**Background**

We rent out press feeders and test stands to factories. The servo motor on the main axis of each machine is unbolted, carried by van and refitted several times a year, by crews who are not gentle with it. We need an industrial servo motor that drives this axis directly and fits the machines, drives and cables that we already own. It should be a middle-priced product, neither the cheapest nor a showpiece.

**Goals**

- 33.8 N m continuously at 3,000 rpm (10.6 kW), both ways, in air of up to 40 °C, and 120 N m for one second.
- 1,300 N across the middle of the shaft end, with an occasional 400 N along it.
- 20,000 running hours before the bearings need changing.
- Dust and oil mist kept away from windings, bearings and position sensor. The machines stand indoors and are not hosed down.
- Dented outer parts can be replaced without opening the sealed motor. Our workshop can change the bearings without touching the winding.

**Constraints**

- 400 motors a year.
- Flange to IEC 60072 FF215: 180 mm pilot, four M12 screws on a 215 mm circle, on a seat 190 mm square.
- The machine carries one half of a backlash-free jaw coupling, size 28. The motor comes with the other half.
- Behind the flange face: at most 420 mm long, 240 mm wide, 185 mm above the shaft axis and 125 mm below it, cables not counted.
- At most 50 kg, so that two people can lift it.
- Our drives run on 400 V and give 25 A continuously and 90 A for one second. They read a two-pole resolver (7 V, 10 kHz) and trip on PTC thermistors at 150 °C.
- Our cables end in M23 plugs, eight-pole for power and twelve-pole for signals. Each machine also has a 230 V single-phase circuit to spare.
- Storage in unheated sheds, down to -10 °C.

## Design

The continuous point, 33.8 N m at 3,000 rpm in 40 °C air, settles the heat. The 120 N m peak and the 1,300 N on the shaft end settle strength. A gear would only add backlash and ask for a faster motor, so the rotor drives the coupling directly.

**Getting 400 W out of a short motor**

An induction motor would make heat in its rotor, where it is hardest to remove. I choose a permanent-magnet synchronous motor, which puts most of the loss in the stator, against the housing.

Each phase has 54 turns of five 1.25 mm strands, 6.1 mm² of copper. That is about 30 m of wire and 0.12 ohm hot, so 3 × 22.5² × 0.12 = 180 W. With the iron I expect around 400 W, to be measured. A plain closed box filling the whole permitted space, 240 × 310 × 420, has 0.54 m² of wall without its front. At 10 W/m²K and 60 K of rise it sheds about 320 W. Deep fins would help, but they clog with oily dust. So I use the spare 230 V circuit for a 120 mm fan behind the motor, inside a sheet shroud with an 11 mm gap round the housing. The fan blows forward.

The stator is 100 mm in the bore and 150 mm long, with 36 slots. Six poles of 4 mm NdFeB magnets give about 0.8 T in the gap, which links some 0.24 Wb with each phase. The torque constant is then 1.5 × 3 × 0.24 × √2 = 1.53 N m/A before losses, and the voltage at 3,000 rpm about 280 V between lines, which leaves a 400 V drive room to control the rated current. Whether it also suffices for 80 A at that speed must be worked out with the winding's inductance. The rated torque needs 22.5 A and the peak 80 A.

The magnets sit in five rings, each staggered by 2°, which skews the rotor by one 10° slot pitch and smooths the torque. At full speed each 37 g magnet pulls outward with about 170 N, or 0.15 MPa on its glue; a glass bandage backs that up. Over the bandage 0.6 mm of running gap remains. The rotor's flux is steady, so its core is plain 2 mm sheet, while the stator sees 150 Hz and gets 0.5 mm electrical steel. Both are stamped: 30,000 rotor sheets and 120,000 stator sheets a year carry their tools.

**Steel gripped by aluminium that swells**

The housing is extruded 6063-T6. It conducts heat well, and its section is constant apart from what turning and milling remove. A sand-cast housing would need a large core and the same machining.

Aluminium lets go of steel as it warms, by 0.0019 mm a kelvin on 170 mm. I grind the welded stator pack to 170.3 h5 and bore its seat to 170 +0.03, so the fit is 0.25 to 0.30 tight. If the fan stops and the thermistors trip, I estimate the housing at up to 144 °C, which leaves 0.01. The pressure is then about 2 × 10 × 70,000 × 0.01 / 170² = 0.48 MPa. Over the 115 mm of full seat, at a friction of 0.1, it holds about 250 N m against 120. A lock screw would pierce the sealed wall, so there is none. Nor can I tighten the fit: at -10 °C the mean hoop stress is already 0.36 / 170 × 70,000 = 148 MPa, with bending in the flats on top.

**Two bearings on a shaft that grows differently**

The side load acts 54 mm in front of the front bearing's middle, and the bearings are 207 mm apart. The front one carries 1,300 × (207 + 54) / 207 = 1.64 kN, the rear one 0.34 kN. A 6208 with a rating of 30.7 kN lasts about 33,000 hours at 3,000 rpm, with 50 N of rotor weight added. Behind it a 6206, rated at 19.5 kN, is ample for its share and the wave washers' 240 N.

Over 80 K, housing and shaft grow apart by almost 0.2 mm between the bearings. Two fixed bearings would jam against each other. I fix the front one both ways, with a clamp plate on its outer ring and a shaft shoulder and circlip on its inner ring. The rear one floats against wave washers, and an O-ring in its seat stops the outer ring from creeping. Both have steel shields and polyurea grease, because they run at about 100 °C by my estimate.

The C45 shaft is weakest in the undercut behind its 32 mm end, 31.4 mm across. There 120 N m gives 20 MPa of shear and the side load 12 MPa of bending, which reverses at every turn; the circlip groove sees 11 MPa. Tripled for the notch, they make √(36² + 3 × 60²) = 110 MPa, against some 200 MPa that C45 bears endlessly. The bought coupling hub is rated at 160 N m and clamps on the plain shaft, so no key can work loose.

Both shields are A356 sand castings. At 400 a year a die-casting tool for each would be spread over few parts, and every fit is machined anyway. The front shield carries the standard flange; its M12 screws enter from behind, in grooves milled into the housing's corners. The flat rear cover is turned from 6061 bar.

**Wires in the hot rear end**

The two M23 connectors stand on the rear shield. Phase leads go through a window in its floor to a steatite terminal strip, since I expect it to run at over 110 °C, too much for a polyamide one. The power connector's three 4 mm² phase tails end on the strip's other side, its earth tail under a screw on the floor. Resolver and thermistors have keyed plugs, so the signal connector comes off without soldering. The fan's supply enters a terminal box on the shroud, and a sheathed cord runs on to a moulded plug at the fan.

The shroud is open on top over a width of 80 mm, so it slides on from the rear past the connectors and their bow. It is two laser-cut and bent halves with a welded rear plate.

**Putting it together and taking it apart**

The wound stator goes into the housing at 150 °C, where the bore clears it by 0.2 mm. The rear shield follows. Rotor, front shield and both bearings are built as one unit and guided in from the front, against a strong magnetic pull. Then come seal, resolver, connectors with their bow, cover, shroud and hub.

To change the front bearing, the workshop takes off the hub, seal and circlip from the flange side and pulls the shield off with the bearing in it. For the rear one the rotor comes out forwards, with the bearing on it; nut and resolver rotor come off its tail first, and the resolver is aligned afresh afterwards. The winding stays where it is.

**Against the brief**

- Continuous torque at 40 °C: to be tested. The shroud covers only the rear part of the housing and loses air through its opening, where the bow's front wall also stands across the stream along the top. The rest lies bare and burns a hand at up to 144 °C, so the yellow label on top of it carries the hot-surface sign, and crews must let it cool before they reach for the M12 screws. None of the changes named from here on is in the model below yet, and two of them, the stator's stop and the rotor's guide, hold up its release.
- Peak torque: met in shaft and hub, missed in the stator's hold. Its fit holds on paper, but some 5 K more than the estimated 144 °C would free it, so it is to be tested, like saturation at 80 A. The thermistors' own ±5 K uses that up, so a positive stop inside the bore must keep the stator from turning; its form and size have to be worked out, without a notch in the housing's flats, which cold brings close to yield.
- Drive: 22.5 A and 80 A lie within 25 and 90, once the torque constant and the voltage for 80 A are confirmed. Resolver and thermistors are of the kinds it reads: met.
- Shaft loads: met. Even a lasting 400 N forwards, on top of the wave washers' 240 N, loads the front bearing with only 0.46 × 1.69 + 1.64 × 0.64 = 1.83 kN, good for 26,000 hours.
- 20,000 hours: met for bearing fatigue, still without the magnetic side pull named below. Grease life at 100 °C is to be tested.
- Bearing change: missed until the rotor has a guide against the magnetic pull. The winding stays in place, but that pull can crush fingers, so the guide must be designed, tried and supplied with the first motors.
- Dust and oil mist: every joint of the motor's sealed space has an O-ring, gasket or lip seal; to be tested. The fan itself is not sealed.
- Outer parts: shroud, fan and box come off with six M4 screws, the motor staying closed. For the two connectors the target is missed, as they sit on the sealed space and stand 20 mm and 10 mm above the shroud. They need a sealed box of their own, unless the buyer, who has yet to be asked, lets his workshop open the motor for them. A bow of 3 mm steel, on two M4 screws in the rear shield, takes most knocks for them. Its sides stand 3 mm higher than the taller connector and 64 mm apart, which clears any two plugs that fit side by side, but a narrow edge can still get in between. Whether the bow and its screws in the casting hold is to be tested. The terminal box stands 6 mm beside the bow and hides half of its side window there, so whether fingers can still turn the power plug's nut is to be tried too.
- Flange: met but for the size of its holes. The pilot is turned to j6, +0.014 and -0.011, at some cost in turning, as an easier ±0.014 would miss the lower limit by 0.003 mm. Its 14 mm holes pass the M12 screws on the 215 circle but must be opened to the standard's 14.5 mm. The cable connections fit.
- Coupling: size and room for the spider met. The shaft's nose ends flush with the roots of the jaws; 8 mm further into the jaw space it would need a spider with a bore over 32 mm, and size 28 commonly has 30. The hub so reaches 75 mm in front of the flange face; whether the machine's half has room for that is to be checked.
- Space: met, with 375 mm length to the rear screw heads, 215 mm width, 165 mm above the axis to the cable gland and 112 mm below.
- Mass: met, at 40 kg specified. My sum of the parts is nearer 43 kg, so the first motor gets weighed.
- Storage at -10 °C: to be tested. By my estimate the housing's flats reach yield at -20 °C, where the fit is only 5 % tighter. Their stress must be worked out with the bending, and a stronger alloy taken if that confirms it.
- Cost: not costed, so a middle price isn't shown; parts and work must be priced for 400 a year.

Two more weak spots remain. The spigots' play can set the rotor up to 0.05 mm off the stator's axis, and the magnetic side pull from that has still to go into the bearing sum. The small plugs in the rear shield are rated at 125 °C, which a trip with the fan stopped may exceed, so a type for 150 °C must replace them.

design.py (build123d, millimetres) builds the pieces and their assembly, and ends with product, the parts list, where each made piece names the folder of its shop programs. Its other words: bodies: what moves as one, the first standing still; joins: how the copies of a body hold; joints: a tree, each at 0 in the pose drawn; flexible: thin and springy; cables: drawn only; order: each copy with the way it comes from, and how far; show: about six seconds of the product at work; stands: false if it is held, hung or bolted down; mounted: what a wall, door or bench holds; in_place: wound, tied or threaded where it sits; yearly: how many are made in a year; spec: the ratings, loads, sizes and flows of such a product; drives: what moves each axis; tools: tool points with their payload; tolerances: datums, sizes and fits that matter, by piece. Part 1 of 3:

FILE: design.py
import math
from collections import namedtuple

from build123d import *

# Pieces of the motor lie along their own z, which runs from the flange face to the rear; their y is up.

# ---- Flange, IEC 60072 FF215
FRAME = 190  # across the flats of flange, housing and rear shield
CORNER_D = 250
FLANGE_T = 12.5
PILOT_D, PILOT_H = 180, 4
PILOT_BAND = [-0.011, 0.014]  # j6
DISH_D, DISH_FLOOR_D = 150, 144
BOLT_CIRCLE, BOLT_HOLE = 215, 14
DIAGONALS = [45, 135, 225, 315]
FRONT_SCREW_CIRCLE, FRONT_SCREW_SPREAD = 196, 15
FRONT_SCREW_SINK = 7
LEAD_IN = 1
EDGE_BREAK = 0.5

# ---- Metric screws: pitch, ISO 273 clearance hole, counterbore
PITCH = {2.5: 0.45, 3: 0.5, 4: 0.7, 5: 0.8, 6: 1, 12: 1.75}
CLEARANCE = {3: 3.4, 4: 4.5, 5: 5.5, 6: 6.6}
COUNTERBORE = {4: 8.4, 5: 9.5, 6: 11}
CAP_HEAD = {2.5: (4.5, 2), 4: (7, 3), 5: (8.5, 4), 6: (10, 5)}  # ISO 4762 head and key
PAN_HEAD = {2.5: (5, 2.1), 3: (5.6, 2.4), 4: (8, 3.1)}  # ISO 7045 head and its height
CLINCH_HOLE, CLINCH_SHANK, CLINCH_D, CLINCH_H = 5.4, 0.9, 7.9, 2  # self-clinching nut M4
DRILL_POINT = 0.3  # height of a 118 degree point over the drill's diameter

# ---- Spigots of both shields and the cover, each with an O-ring
STATOR_D = 170
SPIGOT_D, SPIGOT_L = STATOR_D - 0.05, 8
SPIGOT_BAND = 0.014  # either way, on the shields: they centre the rotor in the housing's mouths, which close a little on shrinking
O_RING_BORE, O_RING_CORD = 166, 2
O_GROOVE_D, O_GROOVE_W, O_GROOVE_AT = 166.7, 2.65, 1.5

# ---- Front shield
SEAL_D, SEAL_W, SEAL_SEAT_L = 52, 7, 7.5  # DIN 3760 AS 38 x 52 x 7
THROAT_D, THROAT_L, CIRCLIP_ROOM_D = 50.8, 1, 56  # with the seal out, the circlip comes off through the throat
FRONT_BEARING = (40, 80, 18)  # 6208
FRONT_BEARING_Z, FRONT_SEAT_D = 16, 79.98  # 80 N7
FRONT_SHOULDER_D, RING_RELIEF = 71, 1.5
FRONT_BOSS_D, CLAMP_NIP = 100, 0.25  # the outer ring stands this much proud of its boss
RIBS, RIB_W, WEB_T = 6, 8, 9
POCKET_D = (110, 156)
DRAFT, CAST_R = 2, 3
CLAMP_T, CLAMP_SCREW_CIRCLE, CLAMP_SCREWS, CLAMP_THREAD = 5, 90, 6, 12.5
CIRCLIP_GROOVE_D, CIRCLIP_GROOVE_W, CIRCLIP_LAND = 37.5, 1.85, 3.8  # DIN 471 40 x 1.75
CIRCLIP_T, CIRCLIP_BACK, CIRCLIP_LUG, CIRCLIP_GAP, CIRCLIP_HOLE = 1.75, 4.4, (5, 6), 5.6, 2.5

# ---- Housing
HOUSING_L = 239.5
CORNER_CLIP = 14
FRONT_RELIEF_D, FRONT_RELIEF_L = 211, 41
REAR_RELIEF_D, REAR_RELIEF_L = 202, 1
BOLT_POCKET_R, BOLT_POCKET_L = 12, 29
EXTRUDED_BORE = 166
STATOR_SEAT_L, SEAT_EASE = 155, 0.1  # the seat is bored in one chucking; beyond it the bore is this much wider, so no step meets the pack
HOUSING_THREAD = 16.5

# ---- Stator: 36 slots, 6 poles, 54 turns a phase in star; about 1.5 N m/A and 280 V at 3000 rpm
CORE_Z, CORE_L = 52, 150
STATOR_SHEET, STATOR_BORE = 0.5, 100
STATOR_SHRINK, STATOR_SEAT_BAND = 0.3, 0.03  # the welded pack is ground to h5, so the housing still grips it when the thermistors trip
SLOTS, SLOT_MOUTH, TOOTH_W, TOOTH_TIP, TOOTH_SHOULDER, YOKE = 36, 2.5, 4.6, 1, 2.5, 12
SLOT_R = 1
WELDS, WELD_W, WELD_DEPTH, WELD_R = 6, 4, 1.5, 0.5  # grooves for the seams that make the sheets a pack
LINER_T, WEDGE_T, LINER_CUFF = 0.25, 0.8, 3
HEAD_D, HEAD_GAP, HEAD_R = (106, 160), 4, 8  # end windings
FRONT_HEAD_L, REAR_HEAD_L = 28, 32
PHASES = 3  # each has its own tier in the end windings, and its own thermistor
SENSOR_D, SENSOR_L, SENSOR_SINK = 3, 12, 9

# ---- Rotor
AIR_GAP, BANDAGE_T, MAGNET_T, GLUE_LINE = 0.6, 0.4, 4, 0.08
POLES, MAGNET_RINGS, MAGNET_ARC, MAGNET_STAGGER = 6, 5, 50, 2
BANDAGE_D = STATOR_BORE - 2 * AIR_GAP
MAGNET_D = BANDAGE_D - 2 * BANDAGE_T
ROTOR_D = MAGNET_D - 2 * (MAGNET_T + GLUE_LINE)
ROTOR_SHEET = 2  # the rotor's flux is steady, so thick sheet serves
ROTOR_HOLE, ROTOR_HOLE_CIRCLE = 12, 66
INDEX_HOLE = 4  # for the stacking pin, which staggers the five packs of sheets
POLE_RIB_H, POLE_RIB_PLAY = 1.5, 0.1  # ribs between the poles locate the magnets
CORE_SHRINK, BALANCE_SHRINK = 0.06, 0.12  # sheets and plates, their bores H6 and H7, go on at 200 C
BALANCE_T, CORE_SEAT_SPARE = 6, 4  # the sheets are stacked to length, within one sheet

# ---- Shaft; its end is DIN 748 32 k6 x 58 with a DIN 332 D M12 centre hole
END_D, END_L = 32, 58
CENTRE_THREAD, CENTRE_THREAD_L, CENTRE_MOUTH = 12, 28, 14
SHOULDER_D, CORE_SEAT_D, NECK_D, STEP_D = 52, 45, 36, 24
UNDERCUT_W, UNDERCUT_DEPTH = 2, 0.3
K6 = 0.01  # bearing seats stand this much over size
TRACK_D = 38  # the seal's track; bearing and circlip pass over it freely
REAR_BEARING = (30, 62, 16)  # 6206
REAR_BEARING_Z, REAR_SEAT_D = 224, 62.02  # the outer ring slides in its seat
SEAT_GROOVE_D = 65.5  # an O-ring in that seat keeps the ring centred and from creeping when the shield is hot
TAIL_THREAD, TAIL_PITCH, TAIL_RELIEF_D, TAIL_END, TAIL_CENTRE = 16, 1, 14.5, 283, 6

# ---- Rear shield and cover
REAR_L, COVER_T = 37, 4
REAR_BOSS_D, REAR_THROAT_D = 84, 44
REAR_FLOOR, REAR_PAD, REAR_PAD_D, REAR_ROOM_D = 7, 5, 156, 165  # the floor as cast, and as turned
REAR_SCREW_CIRCLE, REAR_SCREW_SPREAD, REAR_SCREW_SINK = 186, 7.5, 9
COVER_SPIGOT_L, COVER_DISH_D, COVER_THREAD = 6, 158, 10
JACK_THREAD = 5  # two of the cover's screws push it off its O-ring
WINDOW_D, WINDOW_CIRCLE, PHASE_WINDOW, SENSOR_WINDOW = 20, 130, 220, 320
EARTH_AT, EARTH_TURN, FLOOR_THREAD = (12, 48), 155, 8.5
PHASE_STRIP_AT, SOCKETS_AT = (-57, 0), {6: (52, 8), 2: (71, 8)}  # the sockets by their poles: resolver, thermistors
SOCKET_PITCH, SOCKET_L, SOCKET_H, SOCKET_WALL, SOCKET_FOOT, PLUG_L, PLUG_NOSE = 3, 17, 9, 1, (7, 2.5), 7, 8
WAVE_D, WAVE_T, WAVE_H, WAVE_WASHERS = (52.3, 61.6), 0.7, 2.8, 2
SHIM = (50, 62, 1)  # DIN 988, between the wave washers and the aluminium
BOW_HOLE_X, BOW_HOLE_Z, BOW_THREAD = 22, 5, 7

# ---- Resolver, size 21, and its guard
RESOLVER_D, RESOLVER_L, RESOLVER_BORE, RESOLVER_GAP_D = 52, 20, 17, 33
RESOLVER_RIM_D, RESOLVER_RIM_T, RESOLVER_NIP = 58, 3, 0.2
RESOLVER_SCREW_CIRCLE, RESOLVER_SCREW_ANGLES = 66, [30, 150, 270]
RESOLVER_LEAD_Z = 12
GUARD_WALL, GUARD_SKIRT, GUARD_H, GUARD_TOP_D = 1.5, 3, 12.5, 38
FINGERS, FINGER_W, FINGER_L = 4, (5.5, 4.5), 12.5  # at the root and at the tip
BEAD_AT, BEAD_BITE, BEAD_ON, BEAD_OFF = 10, 0.5, 20, 25  # with these flanks the guard goes on and off with 20 to 35 N

# ---- Connectors, M23 x 1 with a 25 square flange
CONNECTOR_X, CONNECTOR_Z = 16, 22
CONNECTOR_FLANGE, CONNECTOR_FLANGE_T, CONNECTOR_PITCH = 25, 2.5, 19.8
CONNECTOR_HOLE, CONNECTOR_HOLE_L, CONNECTOR_THREAD = 20, 28, 5.5
POWER_INSERT_D, SIGNAL_INSERT_D = 18, 16
CRIMP_Z, CRIMP_L = 6, 6  # each crimp lies this deep in its own chamber: over 6 of air and creepage to earth
BARREL_D, BARREL_BORE = 23, 20
POWER_BODY_D, POWER_BODY_H, POWER_H = 24.5, 17, 32
SIGNAL_NECK_D, SIGNAL_NECK_H, SIGNAL_H = 20.5, 10, 22
SIGNAL_BEAD_D, SIGNAL_BEAD_H, SIGNAL_BEAD_Z = 22.5, 2, 6
NOSE_RING_CORD, NOSE_RING_AT, NOSE_GROOVE_D = 1.5, 2, 21  # the O-ring under the power connector's rim
PIN_CIRCLE = 11.6
GASKET_T, GASKET_SEATED = 1, 0.8
BOW_T, BOW_R, BOW_H, BOW_FRONT, BOW_FOOT = 3, 3, 36, 5, (56, 9)  # a bent sheet round both connectors; its foot ends short of their flanges
BOW_X = 2 * CONNECTOR_X + BOW_T  # clears any two plugs that fit side by side
BOW_WINDOW_AT, BOW_WINDOW = (8, 6), (22, 21)  # along the motor and up

# ---- Coupling hub, ROTEX GS 28 clamping-ring type
HUB_D, HUB_Z, HUB_FLANGE_T = 65, -END_L, 12  # the jaws' roots lie flush with the shaft's nose
JAWS, JAW_H, JAW_BORE, JAW_ANGLE = 4, 17, 40, 39
JAW_OUTER_W, JAW_WAIST_W, JAW_INNER_W = 15.5, 9.2, 7
HUB_SCREW_CIRCLE, HUB_SCREW_SPREAD, HUB_SCREW_SINK = 50, 20, 5.5
RING_GAP, RING_L = 2, 20
SLEEVE_D, SLEEVE_TAPER, RING_SQUEEZE = 40.5, 4, 0.08  # the screws draw the ring 0.6 up the taper
SLIT_W, SLIT_L = 1.5, 19

# ---- Shroud
SHROUD, SHROUD_T, SHROUD_R = 215, 1.5, 1.5
SHROUD_Y, SHROUD_L, SHROUD_OPENING = 156, 213, 80
SPACER_D, SPACER_X, SPACER_Y = 10, 56, 7
SHROUD_HOLE = 5  # leaves the M4 screws the scatter of a welded shroud
SPACER_H = (SHROUD - FRAME) / 2 - SHROUD_T
FLAP_HOLE, FLAP_HOLE_Y = 4.5, (55, 80)
UNDER_SPACER_Y = (SPACER_Y + 5, 72)
EDGE_HOLE, EDGE_HOLE_AT = 4, (-45, 162)
SIDE_HOLE, SIDE_HOLE_Y, SIDE_HOLE_PITCH = 6, 153, 70
SHROUD_THREAD = 9
AXIS_H = SHROUD / 2 + 4

# ---- Fan, 120 x 38
FAN_S, FAN_T, FAN_P, FAN_FLANGE, FAN_BORE, FAN_HUB = 120, 38, 105, 5, 115, 64
FAN_BLADES, FAN_ARMS, FAN_ARM, FAN_WIRE, FAN_CORD = 5, 3, 5, 1.7, 6
FAN_EARTH_AT, CLIP_AT, SHROUD_EARTH_AT = (36, -56), (-36, -56), (-82, 0)
CLIP_W, CLIP_T, CLIP_REACH, CLIP_END = 10, 1.2, 11, 16
FAN_TAB, FAN_TAB_PITCH, FAN_TERMINAL, FAN_PLUG = (2.8, 7, 0.5), 8, (16, 2, 8), (24, 12, 18)
GRILLE_WIRE, GRILLE_RINGS = 1.6, (31, 45, 59, 73, 87, 101, 115)

# ---- Terminal box, a stock die-cast enclosure
BOX_W, BOX_L, BOX_H, BOX_R, LID_H = 64, 98, 34, 5, 10
BOX_X = 73
BOX_WALL, BOX_PAD, BOX_BOSS_D, BOX_CORNER, BOX_INSIDE_R = 4, 9, 8, (21, 15.5), 3.4
LID_SCREW_PITCH, LID_SCREW_SINK, LID_EDGE = (52, 86), 3.5, 1.5
LID_THREAD = 11
LID_GROOVE, LID_GROOVE_DEPTH, LID_TONGUE, LID_TONGUE_H, LID_SEAL_H = (0.8, 2.8), 3, (1.3, 2.3), 1.4, 2  # from and to, outward from the room
BOX_BASE_H = BOX_H - LID_H
BOX_FIXING_PITCH, BOX_WELL_D, BOX_THREAD = (36, 81), 7.6, 7  # the fixing screws lie in wells outside the seal
OUTLET_AT, OUTLET_THREAD, OUTLET_ROOM = (-6, -22), 12, 19  # M12 x 1.5 gland for the fan's cord
STRIP_Y, STRIP_THREAD = 6, 5.5
BOX_EARTH_AT = [(20, -26), (-21, 2)]  # earth from the supply, and on to the fan
GLAND_Y, GLAND_THREAD, GLAND_PITCH, GLAND_AF, GLAND_H, FAN_CABLE_D = 33, 16, 1.5, 20, 23, 6.5

# ---- Three-way terminal strips: pitch, width, height, screw seat, tube's height, diameter and bore, screws from the middle, fixing hole
Strip = namedtuple("Strip", "pitch width height seat axis tube bore screw_y hole")
FAN_STRIP = Strip(8, 16.5, 13, 6.4, 3.4, 4.4, 2.8, 4.2, 2.7)
PHASE_STRIP = Strip(12.5, 21, 17.5, 8.4, 4.4, 6.2, 4.1, 5.4, 3.6)

# ---- Labels, drawn without their print
LABEL_T = 0.2
RATING_LABEL, RATING_LABEL_Y = (26, 92), 195
WARNING_SIDE, WARNING_Y = 27, 15

REAR_Z = FLANGE_T + HOUSING_L
COVER_Z = REAR_Z + REAR_L
CLAMP_Z = FRONT_BEARING_Z + FRONT_BEARING[2]
WAVE_Z = REAR_BEARING_Z + REAR_BEARING[2]
WAVE_ROOM = WAVE_H + (WAVE_WASHERS - 1) * WAVE_T
GROOVE_Z = FRONT_BEARING_Z - CIRCLIP_GROOVE_W
LAND_Z = GROOVE_Z - CIRCLIP_LAND
TRACK_END = LAND_Z - LEAD_IN  # from here a cone leads bearing and circlip up to their seat
SEAT_RING_Z = REAR_BEARING_Z + REAR_BEARING[2] / 2
RESOLVER_Z = REAR_Z + REAR_PAD - RESOLVER_RIM_T
NUT_Z = RESOLVER_Z + RESOLVER_L
BOX_Y = SHROUD_L - BOX_L / 2
STATOR_SHEETS = round(CORE_L / STATOR_SHEET)
ROTOR_SHEETS = round(CORE_L / ROTOR_SHEET)
MAGNET_L = CORE_L / MAGNET_RINGS
UP = (Align.CENTER, Align.CENTER, Align.MIN)
DOWN = (Align.CENTER, Align.CENTER, Align.MAX)


def polar(diameter, angle):
    return diameter / 2 * math.cos(math.radians(angle)), diameter / 2 * math.sin(math.radians(angle))


def grid(along_x, along_y):
    return [(i * along_x / 2, j * along_y / 2) for i, j in ((-1, -1), (1, -1), (1, 1), (-1, 1))]


BOLTS = [polar(BOLT_CIRCLE, a) for a in DIAGONALS]
FRONT_SCREWS = [polar(FRONT_SCREW_CIRCLE, a + side * FRONT_SCREW_SPREAD) for a in DIAGONALS for side in (-1, 1)]
CLAMP_HOLES = [polar(CLAMP_SCREW_CIRCLE, 360 / CLAMP_SCREWS * k) for k in range(CLAMP_SCREWS)]
REAR_SCREWS = [polar(REAR_SCREW_CIRCLE, a - REAR_SCREW_SPREAD) for a in DIAGONALS]
COVER_SCREWS = [polar(REAR_SCREW_CIRCLE, a + REAR_SCREW_SPREAD) for a in DIAGONALS]
RESOLVER_SCREWS = [polar(RESOLVER_SCREW_CIRCLE, a) for a in RESOLVER_SCREW_ANGLES]
COVER_JACKS = [polar(REAR_SCREW_CIRCLE, a) for a in DIAGONALS[::2]]
WINDOWS = [polar(WINDOW_CIRCLE, a) for a in (PHASE_WINDOW, SENSOR_WINDOW)]
PHASE_STRIP_SCREWS = [(PHASE_STRIP_AT[0] + side * PHASE_STRIP.pitch / 2, PHASE_STRIP_AT[1]) for side in (-1, 1)]
SOCKET_W = {poles: (poles / 2 + 1) * SOCKET_PITCH + SOCKET_WALL for poles in SOCKETS_AT}
SOCKET_SCREWS = [(x - (SOCKET_W[poles] + SOCKET_FOOT[0]) / 2, y - SOCKET_L / 2) for poles, (x, y) in SOCKETS_AT.items()]
FLOOR_HOLES = {4: RESOLVER_SCREWS + [EARTH_AT], 3: PHASE_STRIP_SCREWS + SOCKET_SCREWS}
CONNECTORS = [(side * CONNECTOR_X, CONNECTOR_Z) for side in (-1, 1)]  # x and z on the shield's top flat: power, signal
CONNECTOR_SCREWS = [(x + dx, z + dz) for x, z in CONNECTORS for dx, dz in grid(CONNECTOR_PITCH, CONNECTOR_PITCH)]
BOW_HOLES = [(side * BOW_HOLE_X, BOW_HOLE_Z) for side in (-1, 1)]
JAW_GAPS = [360 / JAWS * (k + 0.5) for k in range(JAWS)]
HUB_SCREWS = [polar(HUB_SCREW_CIRCLE, a + side * HUB_SCREW_SPREAD) for a in JAW_GAPS for side in (-1, 1)]
JACK_HOLES = [polar(HUB_SCREW_CIRCLE, a) for a in JAW_GAPS]
TOP_SPACERS = [(side * SPACER_X, SPACER_Y) for side in (-1, 1)]
UNDER_SPACERS = [(side * SPACER_X, y) for side in (-1, 1) for y in UNDER_SPACER_Y]
LID_SCREWS = grid(*LID_SCREW_PITCH)
BOX_FIXINGS = grid(*BOX_FIXING_PITCH)
STRIP_SCREWS = [(side * FAN_STRIP.pitch / 2, STRIP_Y) for side in (-1, 1)]
FAN_SCREWS = grid(FAN_P, FAN_P)
POWER_PINS = [(0, 0)] + [polar(PIN_CIRCLE, 90 + 360 / 7 * k) for k in (-1, 0, 1, 2, 3, 4, 5)]  # earth, U, V, W, four spare
SIGNAL_PINS = [polar(PIN_CIRCLE, 40 * k) for k in range(9)] + [polar(PIN_CIRCLE / 2.5, 120 * k) for k in range(3)]


def half_section(points):
    """Half the section of a round piece, as (radius, z)."""
    with BuildSketch(Plane.XZ) as section:
        Polygon(*points, align=None)
    return section.sketch


def drill_depth(d, thread):
    return thread + 2 * PITCH[d]


def tapped_hole(d, thread):
    """A blind tapped hole that runs from z = 0 downward."""
    core, depth = round(d - PITCH[d], 1), drill_depth(d, thread)
    with BuildPart() as hole:
        revolve(half_section([(0, 0), (d / 2, 0), (d / 2, -thread), (core / 2, -thread), (core / 2, -depth), (0, -depth - DRILL_POINT * core)]), Axis.Z)
    return hole.part


def from_front(z):
    """Turns a hole or a screw so that it enters a face at z from the shaft's side."""
    return lambda x, y: Location((x, y, z), (180, 0, 0))


def on_flat(x, z, side=1, lift=0):
    """A place on the top flat (side 1) or the bottom flat (side -1), its z pointing outward."""
    return Location((x, side * (FRAME / 2 + lift), z), (-90 * side, 0, 0))


def spigot(z, way, length):
    """A spigot's outline from its root at z to its end."""
    r, groove = SPIGOT_D / 2, O_GROOVE_D / 2
    steps = [(r, 0), (r, O_GROOVE_AT), (groove, O_GROOVE_AT), (groove, O_GROOVE_AT + O_GROOVE_W), (r, O_GROOVE_AT + O_GROOVE_W), (r, length - LEAD_IN), (r - EDGE_BREAK, length)]
    return [(radius, z + way * along) for radius, along in steps]


# ---------------------------------------------------------------- shields, housing, cover
FRONT_BOSS_END = CLAMP_Z - CLAMP_NIP
FRONT_DISH = [(DISH_D / 2, -PILOT_H), (DISH_FLOOR_D / 2, 0), (SEAL_D / 2 + EDGE_BREAK, 0), (SEAL_D / 2, LEAD_IN), (SEAL_D / 2, SEAL_SEAT_L), (THROAT_D / 2, SEAL_SEAT_L), (THROAT_D / 2, SEAL_SEAT_L + THROAT_L)]
FRONT_PILOT = [(PILOT_D / 2 - EDGE_BREAK, -PILOT_H), (PILOT_D / 2, EDGE_BREAK - PILOT_H), (PILOT_D / 2, 0), (CORNER_D / 2, 0)]
FRONT_BOSS = [(FRONT_BOSS_D / 2, FLANGE_T + SPIGOT_L), (FRONT_BOSS_D / 2, FRONT_BOSS_END - EDGE_BREAK), (FRONT_BOSS_D / 2 - EDGE_BREAK, FRONT_BOSS_END)]
FRONT_SEAT = [
    (FRONT_SEAT_D / 2 + EDGE_BREAK, FRONT_BOSS_END), (FRONT_SEAT_D / 2, FRONT_BOSS_END - LEAD_IN), (FRONT_SEAT_D / 2, FRONT_BEARING_Z), (FRONT_SHOULDER_D / 2, FRONT_BEARING_Z),
    (FRONT_SHOULDER_D / 2, FRONT_BEARING_Z - RING_RELIEF), (CIRCLIP_ROOM_D / 2, FRONT_BEARING_Z - RING_RELIEF), (CIRCLIP_ROOM_D / 2, SEAL_SEAT_L + THROAT_L)]


def rib_pocket(top):
    """The cast hollow between two ribs of the front shield, from the web up to z = top."""
    slope = math.tan(math.radians(DRAFT))
    with BuildPart() as pocket:
        for z in (WEB_T, top):
            grow = (z - FLANGE_T - SPIGOT_L) * slope
            with BuildSketch(Plane.XY.offset(z)) as outline:
                Polygon((0, 0), polar(CORNER_D, 0), polar(CORNER_D, 360 / RIBS), align=None)
                Circle(POCKET_D[1] / 2 + grow, mode=Mode.INTERSECT)
                Circle(POCKET_D[0] / 2 - grow, mode=Mode.SUBTRACT)
                for angle in (0, 360 / RIBS):
                    Rectangle(CORNER_D, RIB_W - 2 * grow, rotation=angle, mode=Mode.SUBTRACT)
                fillet(outline.vertices(), 2 * CAST_R + grow)
        loft(ruled=True)
        fillet(pocket.edges().group_by(Axis.Z)[0], CAST_R)
    return pocket.part


def make_front_shield():
    with BuildPart() as shield:
        revolve(half_section(FRONT_DISH[::-1] + FRONT_PILOT + [(CORNER_D / 2, FLANGE_T)] + spigot(FLANGE_T, 1, SPIGOT_L) + FRONT_BOSS + FRONT_SEAT), Axis.Z)
        Box(FRAME, FRAME, 4 * CLAMP_Z, mode=Mode.INTERSECT)
        with PolarLocations(0, RIBS):
            add(rib_pocket(FLANGE_T + SPIGOT_L + 1), mode=Mode.SUBTRACT)
        with Locations(*[from_front(0)(x, y) for x, y in BOLTS]):
            CounterSinkHole(BOLT_HOLE / 2, BOLT_HOLE / 2 + EDGE_BREAK, FLANGE_T, 90)
        with Locations(*[from_front(0)(x, y) for x, y in FRONT_SCREWS]):
            CounterBoreHole(CLEARANCE[6] / 2, COUNTERBORE[6] / 2, FRONT_SCREW_SINK, FLANGE_T)
        with Locations(*[(x, y, FRONT_BOSS_END) for x, y in CLAMP_HOLES]):
            add(tapped_hole(5, CLAMP_THREAD), mode=Mode.SUBTRACT)
    return shield.part


STATOR_STOP = CORE_Z + CORE_L - FLANGE_T
CONE_TOP_D = CORNER_D + 4  # the 45 degree cones run out beyond the corners
HOUSING_FRONT = [(FRONT_RELIEF_D / 2, 0), (FRONT_RELIEF_D / 2, FRONT_RELIEF_L), (CONE_TOP_D / 2, FRONT_RELIEF_L + (CONE_TOP_D - FRONT_RELIEF_D) / 2)]
HOUSING_REAR = [(REAR_RELIEF_D / 2, HOUSING_L), (REAR_RELIEF_D / 2, HOUSING_L - REAR_RELIEF_L), (CONE_TOP_D / 2, HOUSING_L - REAR_RELIEF_L - (CONE_TOP_D - REAR_RELIEF_D) / 2)]
HOUSING_SECTION = [(FRAME / 2 * i, (FRAME / 2 - CORNER_CLIP) * j)[::order] for i, j, order in ((1, -1, 1), (1, 1, 1), (1, 1, -1), (1, -1, -1), (-1, 1, 1), (-1, -1, 1), (-1, -1, -1), (-1, 1, -1))]
HOUSING_BORE = [
    (STATOR_D / 2 + EDGE_BREAK, 0), (STATOR_D / 2, LEAD_IN), (STATOR_D / 2, STATOR_SEAT_L), ((STATOR_D + SEAT_EASE) / 2, STATOR_SEAT_L), ((STATOR_D + SEAT_EASE) / 2, STATOR_STOP),
    (EXTRUDED_BORE / 2, STATOR_STOP), (EXTRUDED_BORE / 2, HOUSING_L - SPIGOT_L - 1), (STATOR_D / 2, HOUSING_L - SPIGOT_L - 1), (STATOR_D / 2, HOUSING_L - LEAD_IN), (STATOR_D / 2 + EDGE_BREAK, HOUSING_L)]
HOUSING_TOP_HOLES = [(x, SHROUD_Y + y - FLANGE_T) for x, y in TOP_SPACERS]
HOUSING_UNDER_HOLES = [(x, SHROUD_Y + y - FLANGE_T) for x, y in UNDER_SPACERS]


def make_housing():
    with BuildPart() as housing:
        with BuildSketch():
            Polygon(*HOUSING_SECTION, align=None)
        extrude(amount=HOUSING_L)
        revolve(half_section(HOUSING_BORE + HOUSING_REAR + HOUSING_FRONT[::-1]), Axis.Z, mode=Mode.INTERSECT)
        with Locations(*BOLTS):  # room for the M12 mounting screws and their key
            Cylinder(BOLT_POCKET_R, BOLT_POCKET_L, align=UP, mode=Mode.SUBTRACT)
            with Locations((0, 0, BOLT_POCKET_L)):
                Sphere(BOLT_POCKET_R, mode=Mode.SUBTRACT)
        with Locations(*[from_front(0)(x, y) for x, y in FRONT_SCREWS], *[(x, y, HOUSING_L) for x, y in REAR_SCREWS]):
            add(tapped_hole(6, HOUSING_THREAD), mode=Mode.SUBTRACT)
        with Locations(*[on_flat(x, z) for x, z in HOUSING_TOP_HOLES], *[on_flat(x, z, -1) for x, z in HOUSING_UNDER_HOLES]):
            add(tapped_hole(4, SHROUD_THREAD), mode=Mode.SUBTRACT)
    return housing.part


REAR_BOSS_END = REAR_BEARING_Z - REAR_Z
WAVE_SEAT = WAVE_Z + WAVE_ROOM + SHIM[2] - REAR_Z
PAD_FACE = REAR_PAD - RESOLVER_NIP
REAR_BOSS = [(REAR_BOSS_D / 2, -SPIGOT_L), (REAR_BOSS_D / 2, REAR_BOSS_END + EDGE_BREAK), (REAR_BOSS_D / 2 - EDGE_BREAK, REAR_BOSS_END)]
SEAT_GROOVE_Z = [SEAT_RING_Z - REAR_Z + side * O_GROOVE_W / 2 for side in (-1, 1)]
SEAT_GROOVE = [(REAR_SEAT_D / 2, SEAT_GROOVE_Z[0]), *[(SEAT_GROOVE_D / 2, z) for z in SEAT_GROOVE_Z], (REAR_SEAT_D / 2, SEAT_GROOVE_Z[1])]
REAR_SEAT = [(REAR_SEAT_D / 2 + EDGE_BREAK, REAR_BOSS_END), (REAR_SEAT_D / 2, REAR_BOSS_END + LEAD_IN), (REAR_SEAT_D / 2, WAVE_SEAT), (REAR_THROAT_D / 2, WAVE_SEAT), (REAR_THROAT_D / 2, REAR_PAD - RESOLVER_RIM_T)]
RESOLVER_SEAT = [(REAR_PAD_D / 2, PAD_FACE), (RESOLVER_RIM_D / 2 + EDGE_BREAK, PAD_FACE), (RESOLVER_RIM_D / 2, PAD_FACE - EDGE_BREAK), (RESOLVER_RIM_D / 2, REAR_PAD - RESOLVER_RIM_T)]
COVER_SEAT = [(STATOR_D / 2 + EDGE_BREAK, REAR_L), (STATOR_D / 2, REAR_L - LEAD_IN), (STATOR_D / 2, REAR_L - COVER_SPIGOT_L - EDGE_BREAK)]


def rear_room(top):
    """The cast hollow of the rear shield up to z = top."""
    slope = math.tan(math.radians(DRAFT))
    with BuildPart() as room:
        with Locations((0, 0, REAR_FLOOR)):
            Cone(REAR_ROOM_D / 2 - (REAR_L - REAR_FLOOR) * slope, REAR_ROOM_D / 2 + (top - REAR_L) * slope, top - REAR_FLOOR, align=UP)
        fillet(room.edges().group_by(Axis.Z)[0], CAST_R)
    return room.part


def make_rear_shield():
    with BuildPart() as shield:
        inside = REAR_SEAT[:2] + SEAT_GROOVE + REAR_SEAT[2:] + RESOLVER_SEAT[::-1] + [(REAR_PAD_D / 2, COVER_SEAT[-1][1])] + COVER_SEAT[::-1]
        outline = [(REAR_RELIEF_D / 2, REAR_L), (REAR_RELIEF_D / 2, 0)] + spigot(0, -1, SPIGOT_L) + REAR_BOSS + inside
        revolve(half_section(outline), Axis.Z)
        Box(FRAME, FRAME, 4 * REAR_L, mode=Mode.INTERSECT)
        add(rear_room(REAR_L), mode=Mode.SUBTRACT)
        with Locations(*[(x, y, REAR_L) for x, y in REAR_SCREWS]):
            CounterBoreHole(CLEARANCE[6] / 2, COUNTERBORE[6] / 2, REAR_SCREW_SINK, REAR_L)
        with Locations(*[(x, y, REAR_L) for x, y in COVER_SCREWS]):
            add(tapped_hole(5, COVER_THREAD), mode=Mode.SUBTRACT)
        for size, spots in FLOOR_HOLES.items():
            with Locations(*[(x, y, PAD_FACE) for x, y in spots]):
                add(tapped_hole(size, FLOOR_THREAD), mode=Mode.SUBTRACT)
        with Locations(*WINDOWS):
            Cylinder(WINDOW_D / 2, 2 * SPIGOT_L, mode=Mode.SUBTRACT)  # for the winding's leads
        with Locations(*[on_flat(x, z) for x, z in CONNECTORS]):
            Cylinder(CONNECTOR_HOLE / 2, CONNECTOR_HOLE_L, align=DOWN, mode=Mode.SUBTRACT)
        with Locations(*[on_flat(x, z) for x, z in CONNECTOR_SCREWS]):
            add(tapped_hole(2.5, CONNECTOR_THREAD), mode=Mode.SUBTRACT)
        with Locations(*[on_flat(x, z) for x, z in BOW_HOLES]):
            add(tapped_hole(4, BOW_THREAD), mode=Mode.SUBTRACT)
    return shield.part


COVER_RIM = [(REAR_RELIEF_D / 2 - EDGE_BREAK, COVER_T), (REAR_RELIEF_D / 2, COVER_T - EDGE_BREAK), (REAR_RELIEF_D / 2, 0)]
COVER_DISH = [(COVER_DISH_D / 2, -COVER_SPIGOT_L), (COVER_DISH_D / 2 - COVER_SPIGOT_L, 0), (0, 0)]


def make_rear_cover():
    with BuildPart() as cover:
        revolve(half_section([(0, COVER_T)] + COVER_RIM + spigot(0, -1, COVER_SPIGOT_L) + COVER_DISH), Axis.Z)
        Box(FRAME, FRAME, 4 * COVER_SPIGOT_L, mode=Mode.INTERSECT)
        with Locations(*COVER_SCREWS):
            Hole(CLEARANCE[5] / 2)
        with Locations(*COVER_JACKS):
            Hole(JACK_THREAD / 2)
    return cover.part


def ring_section(bore, outside, length, inner_edge=EDGE_BREAK, outer_edge=EDGE_BREAK):
    """A ring from z = 0 with its four edges chamfered."""
    a, b = bore / 2, outside / 2
    return [(a + inner_edge, 0), (b - outer_edge, 0), (b, outer_edge), (b, length - outer_edge), (b - outer_edge, length), (a + inner_edge, length), (a, length - inner_edge), (a, inner_edge)]


CLAMP_SECTION = ring_section(FRONT_SHOULDER_D, FRONT_BOSS_D, CLAMP_T)


def make_clamp_plate():
    with BuildPart() as plate:
        revolve(half_section(CLAMP_SECTION), Axis.Z)
        with Locations(*CLAMP_HOLES):
            Hole(CLEARANCE[5] / 2)
    return plate.part


# ---------------------------------------------------------------- stator
def slot_side(r, inset=0.0):
    """The point at radius r on the flank of the slot that lies along +x; the teeth have parallel sides."""
    half = math.radians(180 / SLOTS)
    return r, r * math.tan(half) - (TOOTH_W / 2 + inset) / math.cos(half)


SLOT_TOP, SLOT_BOTTOM = STATOR_BORE / 2 + TOOTH_SHOULDER, STATOR_D / 2 - YOKE
FIRST_SLOT = 180 / SLOTS
SLOT_HALF = [(STATOR_BORE / 2 - 1, SLOT_MOUTH / 2), (STATOR_BORE / 2 + TOOTH_TIP, SLOT_MOUTH / 2), slot_side(SLOT_TOP), slot_side(SLOT_BOTTOM)]
SLOT_OUTLINE = [(x, -y) for x, y in SLOT_HALF] + SLOT_HALF[::-1]


def slot_filling(inset, wedge):
    """The section that fills a slot to within inset of its walls, and leaves wedge under its mouth."""
    top, bottom = slot_side(SLOT_TOP + wedge, inset), slot_side(SLOT_BOTTOM - inset, inset)
    with BuildSketch() as filling:
        Polygon((top[0], -top[1]), (bottom[0], -bottom[1]), bottom, top, align=None)
        chamfer(filling.vertices().group_by(Axis.X)[-1], SLOT_R)
    return filling.sketch


def make_stator_lamination():
    with BuildSketch() as slot:
        Polygon(*SLOT_OUTLINE, align=None)
        fillet(slot.vertices().group_by(Axis.X)[-1], SLOT_R)
    with BuildPart() as lamination:
        with BuildSketch():
            Circle((STATOR_D + STATOR_SHRINK) / 2)
            Circle(STATOR_BORE / 2, mode=Mode.SUBTRACT)
            with PolarLocations(0, SLOTS, FIRST_SLOT):
                add(slot.sketch, mode=Mode.SUBTRACT)
            with PolarLocations(STATOR_D / 2, WELDS):  # each behind a tooth
                RectangleRounded(2 * WELD_DEPTH, WELD_W, WELD_R, mode=Mode.SUBTRACT)
        extrude(amount=STATOR_SHEET)
    return lamination.part


def make_slot_insulation():  # a liner and a wedge in each slot
    with BuildPart() as insulation:
        with BuildSketch(Plane.XY.offset(-LINER_CUFF)):
            with PolarLocations(0, SLOTS, FIRST_SLOT):
                add(slot_filling(0.02, 0))
                add(slot_filling(LINER_T, WEDGE_T), mode=Mode.SUBTRACT)
        extrude(amount=CORE_L + 2 * LINER_CUFF)
    return insulation.part


HEAD_MID_D = sum(HEAD_D) / 2
HEAD_END = CORE_L + REAR_HEAD_L
TIER_W = (HEAD_D[1] - HEAD_D[0]) / 2 / PHASES
SENSORS = [polar(HEAD_D[0] + (2 * k + 1) * TIER_W, SENSOR_WINDOW) for k in range(PHASES)]


def make_phase_insulation(head, play=0.0):  # sheets between the phases' tiers, and a cuff toward the housing
    with BuildPart() as insulation:
        with BuildSketch():
            for k in range(PHASES, 0, -1):
                Circle(HEAD_D[0] / 2 + k * TIER_W + LINER_T + play)
                Circle(HEAD_D[0] / 2 + k * TIER_W + 0.02 - play, mode=Mode.SUBTRACT)
        extrude(amount=head - HEAD_GAP)
    return insulation.part


def make_winding():  # 18 coils of 9 turns, 5 strands of 1.25; their heads are laced into rings
    with BuildPart() as winding:
        with BuildSketch(Plane.XY.offset(-2 * HEAD_R)):
            with PolarLocations(0, SLOTS, FIRST_SLOT):
                add(slot_filling(LINER_T + 0.02, WEDGE_T + 0.02))
        extrude(amount=CORE_L + 4 * HEAD_R)
        with BuildSketch(Plane.XZ):
            for start, end in ((-FRONT_HEAD_L, -HEAD_GAP), (CORE_L + HEAD_GAP, HEAD_END)):
                with Locations((HEAD_MID_D / 2, (start + end) / 2)):
                    RectangleRounded((HEAD_D[1] - HEAD_D[0]) / 2, end - start, HEAD_R)
        revolve(axis=Axis.Z)
        for z, head in ((-FRONT_HEAD_L, FRONT_HEAD_L), (CORE_L + HEAD_GAP, REAR_HEAD_L)):
            with Locations((0, 0, z)):
                add(make_phase_insulation(head, 0.02), mode=Mode.SUBTRACT)
        with Locations(*[(x, y, HEAD_END - SENSOR_SINK) for x, y in SENSORS]):
            Cylinder(SENSOR_D / 2 + 0.03, SENSOR_L, align=UP, mode=Mode.SUBTRACT)
    return winding.part


def make_thermistor():
    with BuildPart() as thermistor:
        Cylinder(SENSOR_D / 2, SENSOR_L, align=UP)
    return thermistor.part


# ---------------------------------------------------------------- rotor
CORE_SEAT_Z = (CORE_Z - BALANCE_T, CORE_Z + CORE_L + BALANCE_T + CORE_SEAT_SPARE)
# Ground seats: diameter, z of the shoulder, z of the free end
SEATS = [
    (END_D + K6, 0, -END_L), (FRONT_BEARING[0] + K6, CLAMP_Z, LAND_Z), (CORE_SEAT_D + CORE_SHRINK, *CORE_SEAT_Z),
    (REAR_BEARING[0] + K6, REAR_BEARING_Z, WAVE_Z), (RESOLVER_BORE - 0.02, RESOLVER_Z, NUT_Z - UNDERCUT_W)]


def seat(d, shoulder, end):
    """A ground seat from the undercut at its shoulder to the lead-in at its end."""
    r, way = d / 2, math.copysign(1, end - shoulder)
    return [(r - UNDERCUT_DEPTH, shoulder), (r - UNDERCUT_DEPTH, shoulder + way * UNDERCUT_W), (r, shoulder + way * UNDERCUT_W), (r, end - way * LEAD_IN), (r - EDGE_BREAK, end)]


def make_shaft():
    track = [(TRACK_D / 2 - EDGE_BREAK, 0), (TRACK_D / 2, LEAD_IN), (TRACK_D / 2, TRACK_END)]
    front = seat(*SEATS[0])[::-1] + track + seat(*SEATS[1])[-2::-1] + [(SHOULDER_D / 2, CLAMP_Z), (SHOULDER_D / 2, CORE_SEAT_Z[0])]
    rear = seat(*SEATS[2]) + [(NECK_D / 2, CORE_SEAT_Z[1]), (NECK_D / 2, REAR_BEARING_Z)] + seat(*SEATS[3]) + [(STEP_D / 2, WAVE_Z), (STEP_D / 2, RESOLVER_Z)] + seat(*SEATS[4])
    tail = [(TAIL_RELIEF_D / 2, NUT_Z - UNDERCUT_W), (TAIL_RELIEF_D / 2, NUT_Z), (TAIL_THREAD / 2, NUT_Z), (TAIL_THREAD / 2, TAIL_END - LEAD_IN), (TAIL_THREAD / 2 - LEAD_IN, TAIL_END)]
    with BuildPart() as shaft:
        revolve(half_section([(0, -END_L)] + front + rear + tail + [(0, TAIL_END)]), Axis.Z)
        with Locations(from_front(-END_L)(0, 0)):
            add(tapped_hole(CENTRE_THREAD, CENTRE_THREAD_L), mode=Mode.SUBTRACT)
            CounterSinkHole(1, CENTRE_MOUTH / 2, CENTRE_THREAD, 60)
        with Locations((0, 0, TAIL_END)):  # centre for turning and grinding
            Cone(0, TAIL_CENTRE / 2, TAIL_CENTRE * math.sin(math.radians(60)), align=DOWN, mode=Mode.SUBTRACT)
        with BuildSketch(Plane.XY.offset(GROOVE_Z)):  # the circlip's groove
            Circle(SHOULDER_D / 2)
            Circle(CIRCLIP_GROOVE_D / 2, mode=Mode.SUBTRACT)
        extrude(amount=CIRCLIP_GROOVE_W, mode=Mode.SUBTRACT)
    return shaft.part


POLE_PITCH = 360 / POLES
ROTOR_HOLES = [polar(ROTOR_HOLE_CIRCLE, POLE_PITCH * k) for k in range(POLES)]
# Each pack of sheets hangs on the stacking pin by the next of these holes.
INDEX_HOLES = [polar(ROTOR_HOLE_CIRCLE, POLE_PITCH * (k + 0.5) - (k - (POLES - 1) / 2) * MAGNET_STAGGER) for k in range(POLES)]
POLE_RIB_ARC = POLE_PITCH - MAGNET_ARC - 2 * math.degrees(2 * POLE_RIB_PLAY / ROTOR_D)
POLE_RIB = [polar(d, (POLE_PITCH + side * POLE_RIB_ARC) / 2) for d, side in ((ROTOR_D, -1), (ROTOR_D + 2 * POLE_RIB_H, -1), (ROTOR_D + 2 * POLE_RIB_H, 1), (ROTOR_D, 1))]


def pack_turn(ring):
    """How far a pack of sheets is turned, and the ring of magnets on it."""
    return -(ring - MAGNET_RINGS // 2) * (POLE_PITCH - MAGNET_STAGGER)


def make_rotor_lamination():
    with BuildPart() as lamination:
        with BuildSketch():
            Circle(ROTOR_D / 2)
            with PolarLocations(0, POLES):
                Polygon(*POLE_RIB, align=None)
            Circle(CORE_SEAT_D / 2, mode=Mode.SUBTRACT)
            for spots, d in ((ROTOR_HOLES, ROTOR_HOLE), (INDEX_HOLES, INDEX_HOLE)):
                with Locations(*spots):
                    Circle(d / 2, mode=Mode.SUBTRACT)
        extrude(amount=ROTOR_SHEET)
    return lamination.part


BALANCE_SECTION = ring_section(CORE_SEAT_D + CORE_SHRINK - BALANCE_SHRINK, MAGNET_D, BALANCE_T)


def make_balancing_plate():  # the finished rotor is balanced to G2.5 by holes drilled in these plates
    with BuildPart() as plate:
        revolve(half_section(BALANCE_SECTION), Axis.Z)
    return plate.part


def make_magnet():
    with BuildPart() as magnet:
        revolve(half_section([(ROTOR_D / 2 + GLUE_LINE, 0), (MAGNET_D / 2, 0), (MAGNET_D / 2, MAGNET_L - 0.1), (ROTOR_D / 2 + GLUE_LINE, MAGNET_L - 0.1)]), Axis.Z, MAGNET_ARC)
    return magnet.part


def make_bandage():
    with BuildPart() as bandage:
        with BuildSketch():
            Circle(BANDAGE_D / 2)
            Circle(MAGNET_D / 2 + 0.02, mode=Mode.SUBTRACT)
        extrude(amount=CORE_L - 1)
    return bandage.part


# ---------------------------------------------------------------- bought: coupling hub
SLEEVE_END = HUB_FLANGE_T + RING_GAP + RING_L


def sleeve_r(z):
    """The hub's taper at z from the jaws' roots."""
    return SLEEVE_D / 2 - (z - HUB_FLANGE_T - RING_GAP) * math.tan(math.radians(SLEEVE_TAPER))


HUB_BORE = END_D + K6
HUB_FRONT = [(JAW_BORE / 2 + EDGE_BREAK, -JAW_H), (JAW_BORE / 2, EDGE_BREAK - JAW_H), (JAW_BORE / 2, 0), (HUB_BORE / 2 + EDGE_BREAK, 0), (HUB_BORE / 2, EDGE_BREAK)]
HUB_OUTSIDE = [(sleeve_r(SLEEVE_END) - EDGE_BREAK, SLEEVE_END), (sleeve_r(SLEEVE_END - EDGE_BREAK), SLEEVE_END - EDGE_BREAK), (sleeve_r(HUB_FLANGE_T), HUB_FLANGE_T), (HUB_D / 2 - EDGE_BREAK, HUB_FLANGE_T), (HUB_D / 2, HUB_FLANGE_T - EDGE_BREAK), (HUB_D / 2, EDGE_BREAK - JAW_H), (HUB_D / 2 - EDGE_BREAK, -JAW_H)]
HUB_MOUTH = [(HUB_BORE / 2, SLEEVE_END - EDGE_BREAK), (HUB_BORE / 2 + EDGE_BREAK, SLEEVE_END)]
# One hollow flank of the jaw that lies along +x, from its inner to its outer edge
JAW_FLANK = [(math.sqrt(d * d - w * w) / 2, w / 2) for d, w in ((JAW_BORE, JAW_INNER_W), ((JAW_BORE + HUB_D) / 2, JAW_WAIST_W), (HUB_D, JAW_OUTER_W))]


def make_jaw_hub():
    with BuildSketch() as jaw:
        with BuildLine():
            ThreePointArc(*JAW_FLANK)
            Polyline(JAW_FLANK[2], polar(HUB_D + 4, math.degrees(math.asin(JAW_OUTER_W / HUB_D))), (HUB_D / 2 + 4, 0))
            Line(JAW_FLANK[0], (JAW_BORE / 2 - 4, 0))
            mirror(about=Plane.XZ)
        make_face()
    with BuildPart() as hub:
        revolve(half_section(HUB_FRONT + HUB_MOUTH + HUB_OUTSIDE), Axis.Z)
        with BuildSketch():
            Circle(HUB_D)
            with PolarLocations(0, JAWS):
                add(jaw.sketch, mode=Mode.SUBTRACT)
        extrude(amount=-JAW_H, mode=Mode.SUBTRACT)
        with Locations(*[from_front(0)(x, y) for x, y in HUB_SCREWS]):
            Cylinder(COUNTERBORE[5] / 2, HUB_SCREW_SINK, align=DOWN, mode=Mode.SUBTRACT)
            Cylinder(CLEARANCE[5] / 2, HUB_FLANGE_T, align=DOWN, mode=Mode.SUBTRACT)
        with Locations(*JACK_HOLES):  # M5, to push the ring off its taper
            Cylinder(5 / 2, HUB_FLANGE_T, align=UP, mode=Mode.SUBTRACT)
        with Locations((0, 0, SLEEVE_END)):  # the slits let the sleeve close on the shaft
            Box(HUB_D, SLIT_W, SLIT_L, align=DOWN, mode=Mode.SUBTRACT)
    return hub.part


RING_Z = HUB_FLANGE_T + RING_GAP
RING_BORE = [(sleeve_r(RING_Z + z) + edge - RING_SQUEEZE / 2, z) for z, edge in ((0, EDGE_BREAK), (EDGE_BREAK, 0), (RING_L, 0))]
RING_OUTSIDE = [(HUB_D / 2 - EDGE_BREAK, 0), (HUB_D / 2, EDGE_BREAK), (HUB_D / 2, RING_L - EDGE_BREAK), (HUB_D / 2 - EDGE_BREAK, RING_L)]


def make_clamping_ring():
    with BuildPart() as ring:
        revolve(half_section(RING_BORE[::-1] + RING_OUTSIDE), Axis.Z)
        with Locations(*HUB_SCREWS):
            Hole(5 / 2)  # M5
    return ring.part


# ---------------------------------------------------------------- resolver
BEAD_R = RESOLVER_D / 2 - BEAD_BITE


def bead(tip, root, z, crest=0.4):
    """The flanks and crest of a finger's bead at z, from radius tip to radius root."""
    on, off = (math.tan(math.radians(angle)) for angle in (BEAD_ON, BEAD_OFF))
    return [(tip, z - crest / 2 - (tip - BEAD_R) / on), (BEAD_R, z - crest / 2), (BEAD_R, z + crest / 2), (root, z + crest / 2 + (root - BEAD_R) / off)]


def make_resolver_stator():
    r, rim, bore = RESOLVER_D / 2, RESOLVER_RIM_D / 2 - 0.02, RESOLVER_GAP_D / 2 + 0.3
    groove = [(x - 0.03 * (x < r), z) for x, z in bead(r, r, RESOLVER_L - GUARD_SKIRT - BEAD_AT, 0.6)]
    with BuildPart() as stator:
        revolve(half_section([(bore, 0), (rim - EDGE_BREAK, 0), (rim, EDGE_BREAK), (rim, RESOLVER_RIM_T), (r, RESOLVER_RIM_T), *groove, (r, RESOLVER_L - LEAD_IN), (r - LEAD_IN, RESOLVER_L), (bore, RESOLVER_L)]), Axis.Z)
    return stator.part

def make_resolver_rotor():
    with BuildPart() as rotor:
        revolve(half_section(ring_section(RESOLVER_BORE, RESOLVER_GAP_D, RESOLVER_L, 0.3)), Axis.Z)
    return rotor.part


GUARD_R, FINGER_END = RESOLVER_D / 2 + 0.1, -GUARD_SKIRT - FINGER_L
GUARD_INSIDE = [
    (GUARD_R + 0.2, FINGER_END), *bead(GUARD_R + 0.15, GUARD_R + 0.1, -GUARD_SKIRT - BEAD_AT), (GUARD_R - 0.05, -LEAD_IN),
    (GUARD_R - LEAD_IN, 0), (GUARD_TOP_D / 2 - GUARD_WALL, GUARD_H - GUARD_WALL), (0, GUARD_H - GUARD_WALL)]
GUARD_OUTSIDE = [(GUARD_R + GUARD_WALL + 0.2, FINGER_END), (GUARD_R + GUARD_WALL - 0.05, -LEAD_IN), (GUARD_TOP_D / 2 - EDGE_BREAK, GUARD_H), (0, GUARD_H)]


def finger_gaps():
    """All that lies below the guard's skirt and between its fingers."""
    with BuildPart() as gaps:
        with Locations((0, 0, FINGER_END)):
            Cylinder(RESOLVER_D, FINGER_L, align=UP)
        with BuildSketch(*[Plane.YZ.rotated((0, 0, 360 / FINGERS * k)) for k in range(FINGERS)]):
            Polygon(*[(side * w / 2, z) for side, w, z in ((-1, FINGER_W[1], FINGER_END), (1, FINGER_W[1], FINGER_END), (1, FINGER_W[0], -GUARD_SKIRT), (-1, FINGER_W[0], -GUARD_SKIRT))], align=None)
        extrude(amount=RESOLVER_D, mode=Mode.SUBTRACT)
    return gaps.part


def make_resolver_guard():  # four fingers snap over the resolver; it keeps the leads off the shaft nut
    with BuildPart() as guard:
        revolve(half_section(GUARD_INSIDE + GUARD_OUTSIDE[::-1]), Axis.Z)
        add(finger_gaps(), mode=Mode.SUBTRACT)
    return guard.part


# ---------------------------------------------------------------- shroud: y runs from its mouth to the rear, z is up
def shroud_holes(side):
    """Holes of the right (1) or left (-1) half as (x, y, diameter) in its flap and in its floor, and (y, z) in its wall."""
    flap = [(side * SPACER_X, SPACER_Y, SHROUD_HOLE)] + [(side * SPACER_X, y, FLAP_HOLE) for y in FLAP_HOLE_Y]
    if side > 0:
        flap += [(BOX_X + x, BOX_Y + y, CLINCH_HOLE) for x, y in BOX_FIXINGS] + [(BOX_X + OUTLET_AT[0], BOX_Y + OUTLET_AT[1], OUTLET_ROOM)]
    else:
        flap += [(*EDGE_HOLE_AT, EDGE_HOLE)]
    floor = [(side * SPACER_X, y, SHROUD_HOLE) for y in UNDER_SPACER_Y]
    wall = [(SIDE_HOLE_Y, k * SIDE_HOLE_PITCH / 2) for k in (-1, 1)]
    return flap, floor, wall


def shroud_half(side):
    flap, floor, wall = shroud_holes(side)
    with BuildPart() as half:
        with BuildSketch(Plane.XZ):
            RectangleRounded(SHROUD, SHROUD, SHROUD_R + SHROUD_T)
            RectangleRounded(SHROUD - 2 * SHROUD_T, SHROUD - 2 * SHROUD_T, SHROUD_R, mode=Mode.SUBTRACT)
            with Locations((0, SHROUD / 2)):
                Rectangle(SHROUD_OPENING, SHROUD / 2, mode=Mode.SUBTRACT)
            with Locations((-side * SHROUD / 2, 0)):  # the halves meet in a butt weld underneath
                Rectangle(SHROUD, 2 * SHROUD, mode=Mode.SUBTRACT)
        extrude(amount=-SHROUD_L)
        for holes, z in ((flap, SHROUD / 2), (floor, -SHROUD / 2)):
            for x, y, d in holes:
                with Locations((x, y, z)):
                    Cylinder(d / 2, 4 * SHROUD_T, mode=Mode.SUBTRACT)
        with Locations(*[Location((side * SHROUD / 2, y, z), (0, 90, 0)) for y, z in wall]):
            Cylinder(SIDE_HOLE / 2, 4 * SHROUD_T, mode=Mode.SUBTRACT)
    return half.part


def make_right_shroud():
    return shroud_half(1)


def make_left_shroud():
    return shroud_half(-1)


FAN_PLATE = SHROUD - 2 * SHROUD_T - 0.1


def make_fan_plate():
    with BuildPart() as plate:
        with BuildSketch():
            RectangleRounded(FAN_PLATE, FAN_PLATE, SHROUD_R)
            with Locations((0, FAN_PLATE / 2)):  # rises between the flaps
                Rectangle(SHROUD_OPENING - 0.1, SHROUD - FAN_PLATE)
            Circle(FAN_BORE / 2, mode=Mode.SUBTRACT)
            with Locations(*FAN_SCREWS):
                Circle(CLEARANCE[4] / 2, mode=Mode.SUBTRACT)
            with Locations(SHROUD_EARTH_AT):
                Circle(CLINCH_HOLE / 2, mode=Mode.SUBTRACT)
        extrude(amount=SHROUD_T)
    return plate.part


SPACER_SECTION = ring_section(SHROUD_HOLE, SPACER_D, SPACER_H, 0.1, 0.3)


def make_spacer():
    with BuildPart() as spacer:
        revolve(half_section(SPACER_SECTION), Axis.Z)
    return spacer.part


def make_connector_bow():  # stands on the rear shield's top flat; its y runs to the rear from the shield's front
    bend = BOW_R + BOW_T
    with BuildPart() as bow:
        with BuildSketch():  # front wall and both sides
            with Locations((0, REAR_L)):
                RectangleRounded(2 * BOW_X, 2 * (REAR_L + BOW_FRONT), bend)
                RectangleRounded(2 * (BOW_X - BOW_T), 2 * (REAR_L + BOW_FRONT - BOW_T), BOW_R, mode=Mode.SUBTRACT)
                Rectangle(4 * BOW_X, 4 * REAR_L, align=(Align.CENTER, Align.MIN), mode=Mode.SUBTRACT)
        extrude(amount=BOW_H)
        with Locations((0, -BOW_FRONT, 0)):  # room for the foot's bend
            Box(4 * BOW_X, bend, bend, align=(Align.CENTER, Align.MIN, Align.MIN), mode=Mode.SUBTRACT)
        with Locations((0, *BOW_WINDOW_AT)):  # for fingers on the plugs' nuts
            Box(4 * BOW_X, *BOW_WINDOW, align=(Align.CENTER, Align.MIN, Align.MIN), mode=Mode.SUBTRACT)
        with BuildSketch(Plane.YZ):  # the foot and its bend
            with Locations((BOW_H - BOW_FRONT, BOW_H)):
                RectangleRounded(2 * BOW_H, 2 * BOW_H, bend)
                RectangleRounded(2 * (BOW_H - BOW_T), 2 * (BOW_H - BOW_T), BOW_R, mode=Mode.SUBTRACT)
            with Locations((-BOW_FRONT, 0)):
                Rectangle(BOW_FRONT + BOW_FOOT[1], bend, align=(Align.MIN, Align.MIN), mode=Mode.INTERSECT)
        extrude(amount=BOW_FOOT[0] / 2, both=True)
        with Locations(*BOW_HOLES):
            Hole(CLEARANCE[4] / 2)
    return bow.part


# ---------------------------------------------------------------- bought: terminal box
def box_room(grow=0.0):
    """The room inside box and lid, clear of the corners with their screws."""
    with BuildSketch() as room:
        Rectangle(BOX_W - 2 * BOX_WALL, BOX_L - 2 * BOX_CORNER[1])
        Rectangle(BOX_W - 2 * BOX_CORNER[0], BOX_L - 2 * BOX_WALL)
        fillet(room.vertices(), BOX_INSIDE_R)
        if grow:
            offset(amount=grow)
    return room.sketch


def box_band(inner, outer):
    """A band that runs round the room."""
    with BuildSketch() as band:
        add(box_room(outer))
        add(box_room(inner), mode=Mode.SUBTRACT)
    return band.sketch


def make_terminal_box():  # drawn without its draft
    with BuildPart() as box:
        with BuildSketch():
            RectangleRounded(BOX_W, BOX_L, BOX_R)
        extrude(amount=BOX_BASE_H)
        with BuildSketch(Plane.XY.offset(BOX_BASE_H)):  # the tongue that presses the seal
            add(box_band(*LID_TONGUE))
        extrude(amount=LID_TONGUE_H)
        with BuildSketch(Plane.XY.offset(BOX_WALL)):
            add(box_room())
            with Locations(*BOX_FIXINGS):
                Circle(BOX_WELL_D / 2)
        extrude(amount=BOX_H, mode=Mode.SUBTRACT)
        with BuildSketch():  # pads for the strip and the earth screws
            with Locations((0, STRIP_Y)):
                SlotOverall(3 * FAN_STRIP.pitch, BOX_BOSS_D)
            with Locations(*BOX_EARTH_AT):
                Circle(BOX_BOSS_D / 2)
        extrude(amount=BOX_PAD)
        for d, thread, z, spots in BOX_TAPS:
            with Locations(*[(x, y, z) for x, y in spots]):
                Cylinder(d / 2, thread, align=DOWN, mode=Mode.SUBTRACT)
        with Locations(*BOX_FIXINGS):
            Hole(CLEARANCE[4] / 2)
    return box.part
